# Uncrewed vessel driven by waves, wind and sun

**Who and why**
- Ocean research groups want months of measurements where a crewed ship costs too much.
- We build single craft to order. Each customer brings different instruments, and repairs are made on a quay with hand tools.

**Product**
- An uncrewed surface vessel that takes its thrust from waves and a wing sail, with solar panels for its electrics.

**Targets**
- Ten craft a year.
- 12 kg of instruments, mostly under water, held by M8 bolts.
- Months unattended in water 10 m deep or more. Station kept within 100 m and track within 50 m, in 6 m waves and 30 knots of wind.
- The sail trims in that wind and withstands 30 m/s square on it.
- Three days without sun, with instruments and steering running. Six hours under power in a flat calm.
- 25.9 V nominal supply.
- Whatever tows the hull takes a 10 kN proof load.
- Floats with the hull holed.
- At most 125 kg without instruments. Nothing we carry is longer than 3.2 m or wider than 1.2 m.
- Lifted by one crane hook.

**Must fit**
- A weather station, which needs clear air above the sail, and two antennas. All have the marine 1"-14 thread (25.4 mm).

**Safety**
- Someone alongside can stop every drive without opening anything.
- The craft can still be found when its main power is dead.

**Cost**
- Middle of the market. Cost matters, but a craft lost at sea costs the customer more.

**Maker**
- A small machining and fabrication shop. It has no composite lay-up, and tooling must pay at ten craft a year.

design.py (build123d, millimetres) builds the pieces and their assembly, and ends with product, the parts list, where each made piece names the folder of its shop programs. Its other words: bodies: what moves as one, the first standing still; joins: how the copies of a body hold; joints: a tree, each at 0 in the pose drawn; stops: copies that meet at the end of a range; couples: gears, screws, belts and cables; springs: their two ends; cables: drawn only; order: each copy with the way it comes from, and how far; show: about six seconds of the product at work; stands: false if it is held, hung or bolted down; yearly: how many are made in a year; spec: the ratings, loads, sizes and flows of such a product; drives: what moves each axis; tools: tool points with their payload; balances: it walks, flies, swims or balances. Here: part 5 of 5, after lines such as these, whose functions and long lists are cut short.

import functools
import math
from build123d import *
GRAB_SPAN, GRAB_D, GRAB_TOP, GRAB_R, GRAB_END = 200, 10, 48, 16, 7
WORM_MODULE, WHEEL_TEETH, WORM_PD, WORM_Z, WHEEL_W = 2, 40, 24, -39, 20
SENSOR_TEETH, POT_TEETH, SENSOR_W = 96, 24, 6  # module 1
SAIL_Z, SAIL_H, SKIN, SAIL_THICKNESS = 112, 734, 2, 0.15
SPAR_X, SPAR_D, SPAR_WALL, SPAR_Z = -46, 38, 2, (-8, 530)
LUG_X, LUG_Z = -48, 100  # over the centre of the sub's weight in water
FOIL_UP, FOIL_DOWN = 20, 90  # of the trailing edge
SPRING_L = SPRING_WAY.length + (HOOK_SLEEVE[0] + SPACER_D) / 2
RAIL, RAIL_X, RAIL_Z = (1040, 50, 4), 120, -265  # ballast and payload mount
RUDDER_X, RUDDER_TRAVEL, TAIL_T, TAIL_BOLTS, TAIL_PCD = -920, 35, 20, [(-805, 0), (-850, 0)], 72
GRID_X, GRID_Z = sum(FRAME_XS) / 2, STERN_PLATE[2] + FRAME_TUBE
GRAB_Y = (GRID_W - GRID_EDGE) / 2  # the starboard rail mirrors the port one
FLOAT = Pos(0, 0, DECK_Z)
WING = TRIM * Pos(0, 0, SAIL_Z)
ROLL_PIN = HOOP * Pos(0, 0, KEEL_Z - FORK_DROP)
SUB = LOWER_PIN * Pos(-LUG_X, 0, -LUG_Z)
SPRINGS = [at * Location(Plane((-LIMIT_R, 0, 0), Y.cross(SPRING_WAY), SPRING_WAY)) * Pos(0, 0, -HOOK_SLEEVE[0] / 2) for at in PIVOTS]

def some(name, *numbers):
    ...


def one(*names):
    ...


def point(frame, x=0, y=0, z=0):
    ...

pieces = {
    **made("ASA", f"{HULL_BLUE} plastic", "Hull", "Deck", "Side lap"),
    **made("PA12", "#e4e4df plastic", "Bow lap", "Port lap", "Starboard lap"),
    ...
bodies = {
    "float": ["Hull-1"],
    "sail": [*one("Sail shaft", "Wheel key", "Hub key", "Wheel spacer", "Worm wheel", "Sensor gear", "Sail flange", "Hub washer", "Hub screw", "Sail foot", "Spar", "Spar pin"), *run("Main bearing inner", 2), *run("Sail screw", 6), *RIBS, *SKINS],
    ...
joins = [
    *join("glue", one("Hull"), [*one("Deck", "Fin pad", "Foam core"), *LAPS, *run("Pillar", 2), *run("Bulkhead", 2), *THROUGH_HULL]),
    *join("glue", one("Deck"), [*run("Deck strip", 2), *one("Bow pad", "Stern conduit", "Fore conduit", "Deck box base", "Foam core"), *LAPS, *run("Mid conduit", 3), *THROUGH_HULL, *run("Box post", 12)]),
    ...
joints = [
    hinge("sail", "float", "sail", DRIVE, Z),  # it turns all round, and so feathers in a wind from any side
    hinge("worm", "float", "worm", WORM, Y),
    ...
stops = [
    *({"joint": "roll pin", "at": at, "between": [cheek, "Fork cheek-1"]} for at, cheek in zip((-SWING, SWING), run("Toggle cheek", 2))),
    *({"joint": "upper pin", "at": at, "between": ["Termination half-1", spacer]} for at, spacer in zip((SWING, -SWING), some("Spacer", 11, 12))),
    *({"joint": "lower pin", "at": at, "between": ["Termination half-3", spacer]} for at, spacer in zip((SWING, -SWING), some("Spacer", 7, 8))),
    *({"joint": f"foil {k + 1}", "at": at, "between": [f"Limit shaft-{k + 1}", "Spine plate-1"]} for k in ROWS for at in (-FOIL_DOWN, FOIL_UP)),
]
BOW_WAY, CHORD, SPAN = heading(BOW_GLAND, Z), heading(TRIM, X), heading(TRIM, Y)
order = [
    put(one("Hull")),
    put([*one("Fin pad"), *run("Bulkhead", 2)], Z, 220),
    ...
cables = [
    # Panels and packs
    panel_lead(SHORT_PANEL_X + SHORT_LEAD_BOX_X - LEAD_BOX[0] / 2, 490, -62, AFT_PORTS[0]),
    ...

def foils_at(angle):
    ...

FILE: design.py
product = {
    "name": "Wave, wind and solar driven uncrewed surface vessel",
    "yearly": 10,
    "pieces": pieces,
    "bodies": bodies,
    "joins": joins,
    "joints": joints,
    "stops": stops,
    "couples": [
        {"follows": "worm", "drive": "sail", "ratio": -WHEEL_TEETH, "between": one("Worm", "Worm wheel")},
        {"follows": "motor shaft", "drive": "worm", "ratio": -1, "between": some("Spur gear", 2, 1)},
        {"follows": "sensor shaft", "drive": "sail", "ratio": -SENSOR_TEETH / POT_TEETH, "between": one("Sensor pinion", "Sensor gear")},
    ],
    "springs": [{"copy": f"Foil spring-{k + 1}", "from": [f"foil pair {k + 1}", point(at)], "to": ["sub", point(at, z=SPRING_L)]} for k, at in enumerate(SPRINGS)],
    "drives": [
        {"joint": "sail", "by": one("Sail motor", "Sail motor shaft"), "rated": 35, "peak": 72, "speed": 8},  # 3 and 6 N m x 40 at 30%; the worm holds without power
        {"joint": "rudder", "by": one("Rudder servo", "Servo horn"), "rated": 1.5, "peak": 6.5, "speed": 60},
        {"joint": "propeller", "by": one("Thruster", "Propeller"), "rated": 0.4, "peak": 0.6, "speed": 18000},
    ],
    "tools": [{"on": "Payload rail-1", "at": point(SUB, LUG_X, 0, RAIL_Z), "payload_kg": 12}],
    "balances": True,
    "stands": False,
    "cables": cables,
    "order": order,
    "show": [
        {"move": {"sail": 60, "roll pin": 2, "upper pin": -3, "lower pin": 3, **foils_at(-FOIL_UP), "rudder": RUDDER_TRAVEL, "propeller": 720}, "seconds": 1.5},
        {"move": {"sail": 100, "roll pin": 0, "upper pin": -1, "lower pin": 1, **foils_at(FOIL_UP), "rudder": 0, "propeller": 1440}, "seconds": 1.5},
        {"move": {"sail": -40, "roll pin": -2, "upper pin": -3, "lower pin": 3, **foils_at(-FOIL_UP), "rudder": -RUDDER_TRAVEL, "propeller": 2160}, "seconds": 2},
        {"move": {"sail": 0, "roll pin": 0, "upper pin": 0, "lower pin": 0, **foils_at(0), "rudder": 0, "propeller": 2880}, "seconds": 1},
    ],
    "spec": {
        "grams": 97000,
        "volts": 25.9,
        "loads": [
            {"joint": "sail", "newton_metres": 70},  # a wind of 30 m/s square on the wing: 280 N at 250 mm behind the axis
            {"on": "Spar-1", "newtons": 280, "way": list(SPAN), "at": point(WING, SPAR_X, 0, SAIL_H / 2)},  # the side force of that wind
            {"on": "Umbilical pin-3", "newtons": 10000, "way": [0, 0, -1], "at": point(ROLL_PIN)},  # proof load; it runs through the hoop's legs, spacers, pillars and bulkheads
            *({"on": f"Grab rail-{k}", "newtons": 220, "way": [0, 0, 1], "at": point(FLOAT, GRID_X, y, GRAB_TOP)} for k, y in ((1, -GRAB_Y), (2, GRAB_Y))),  # the stern leg of the lifting bridle, twice its static share
        ],
    },
}
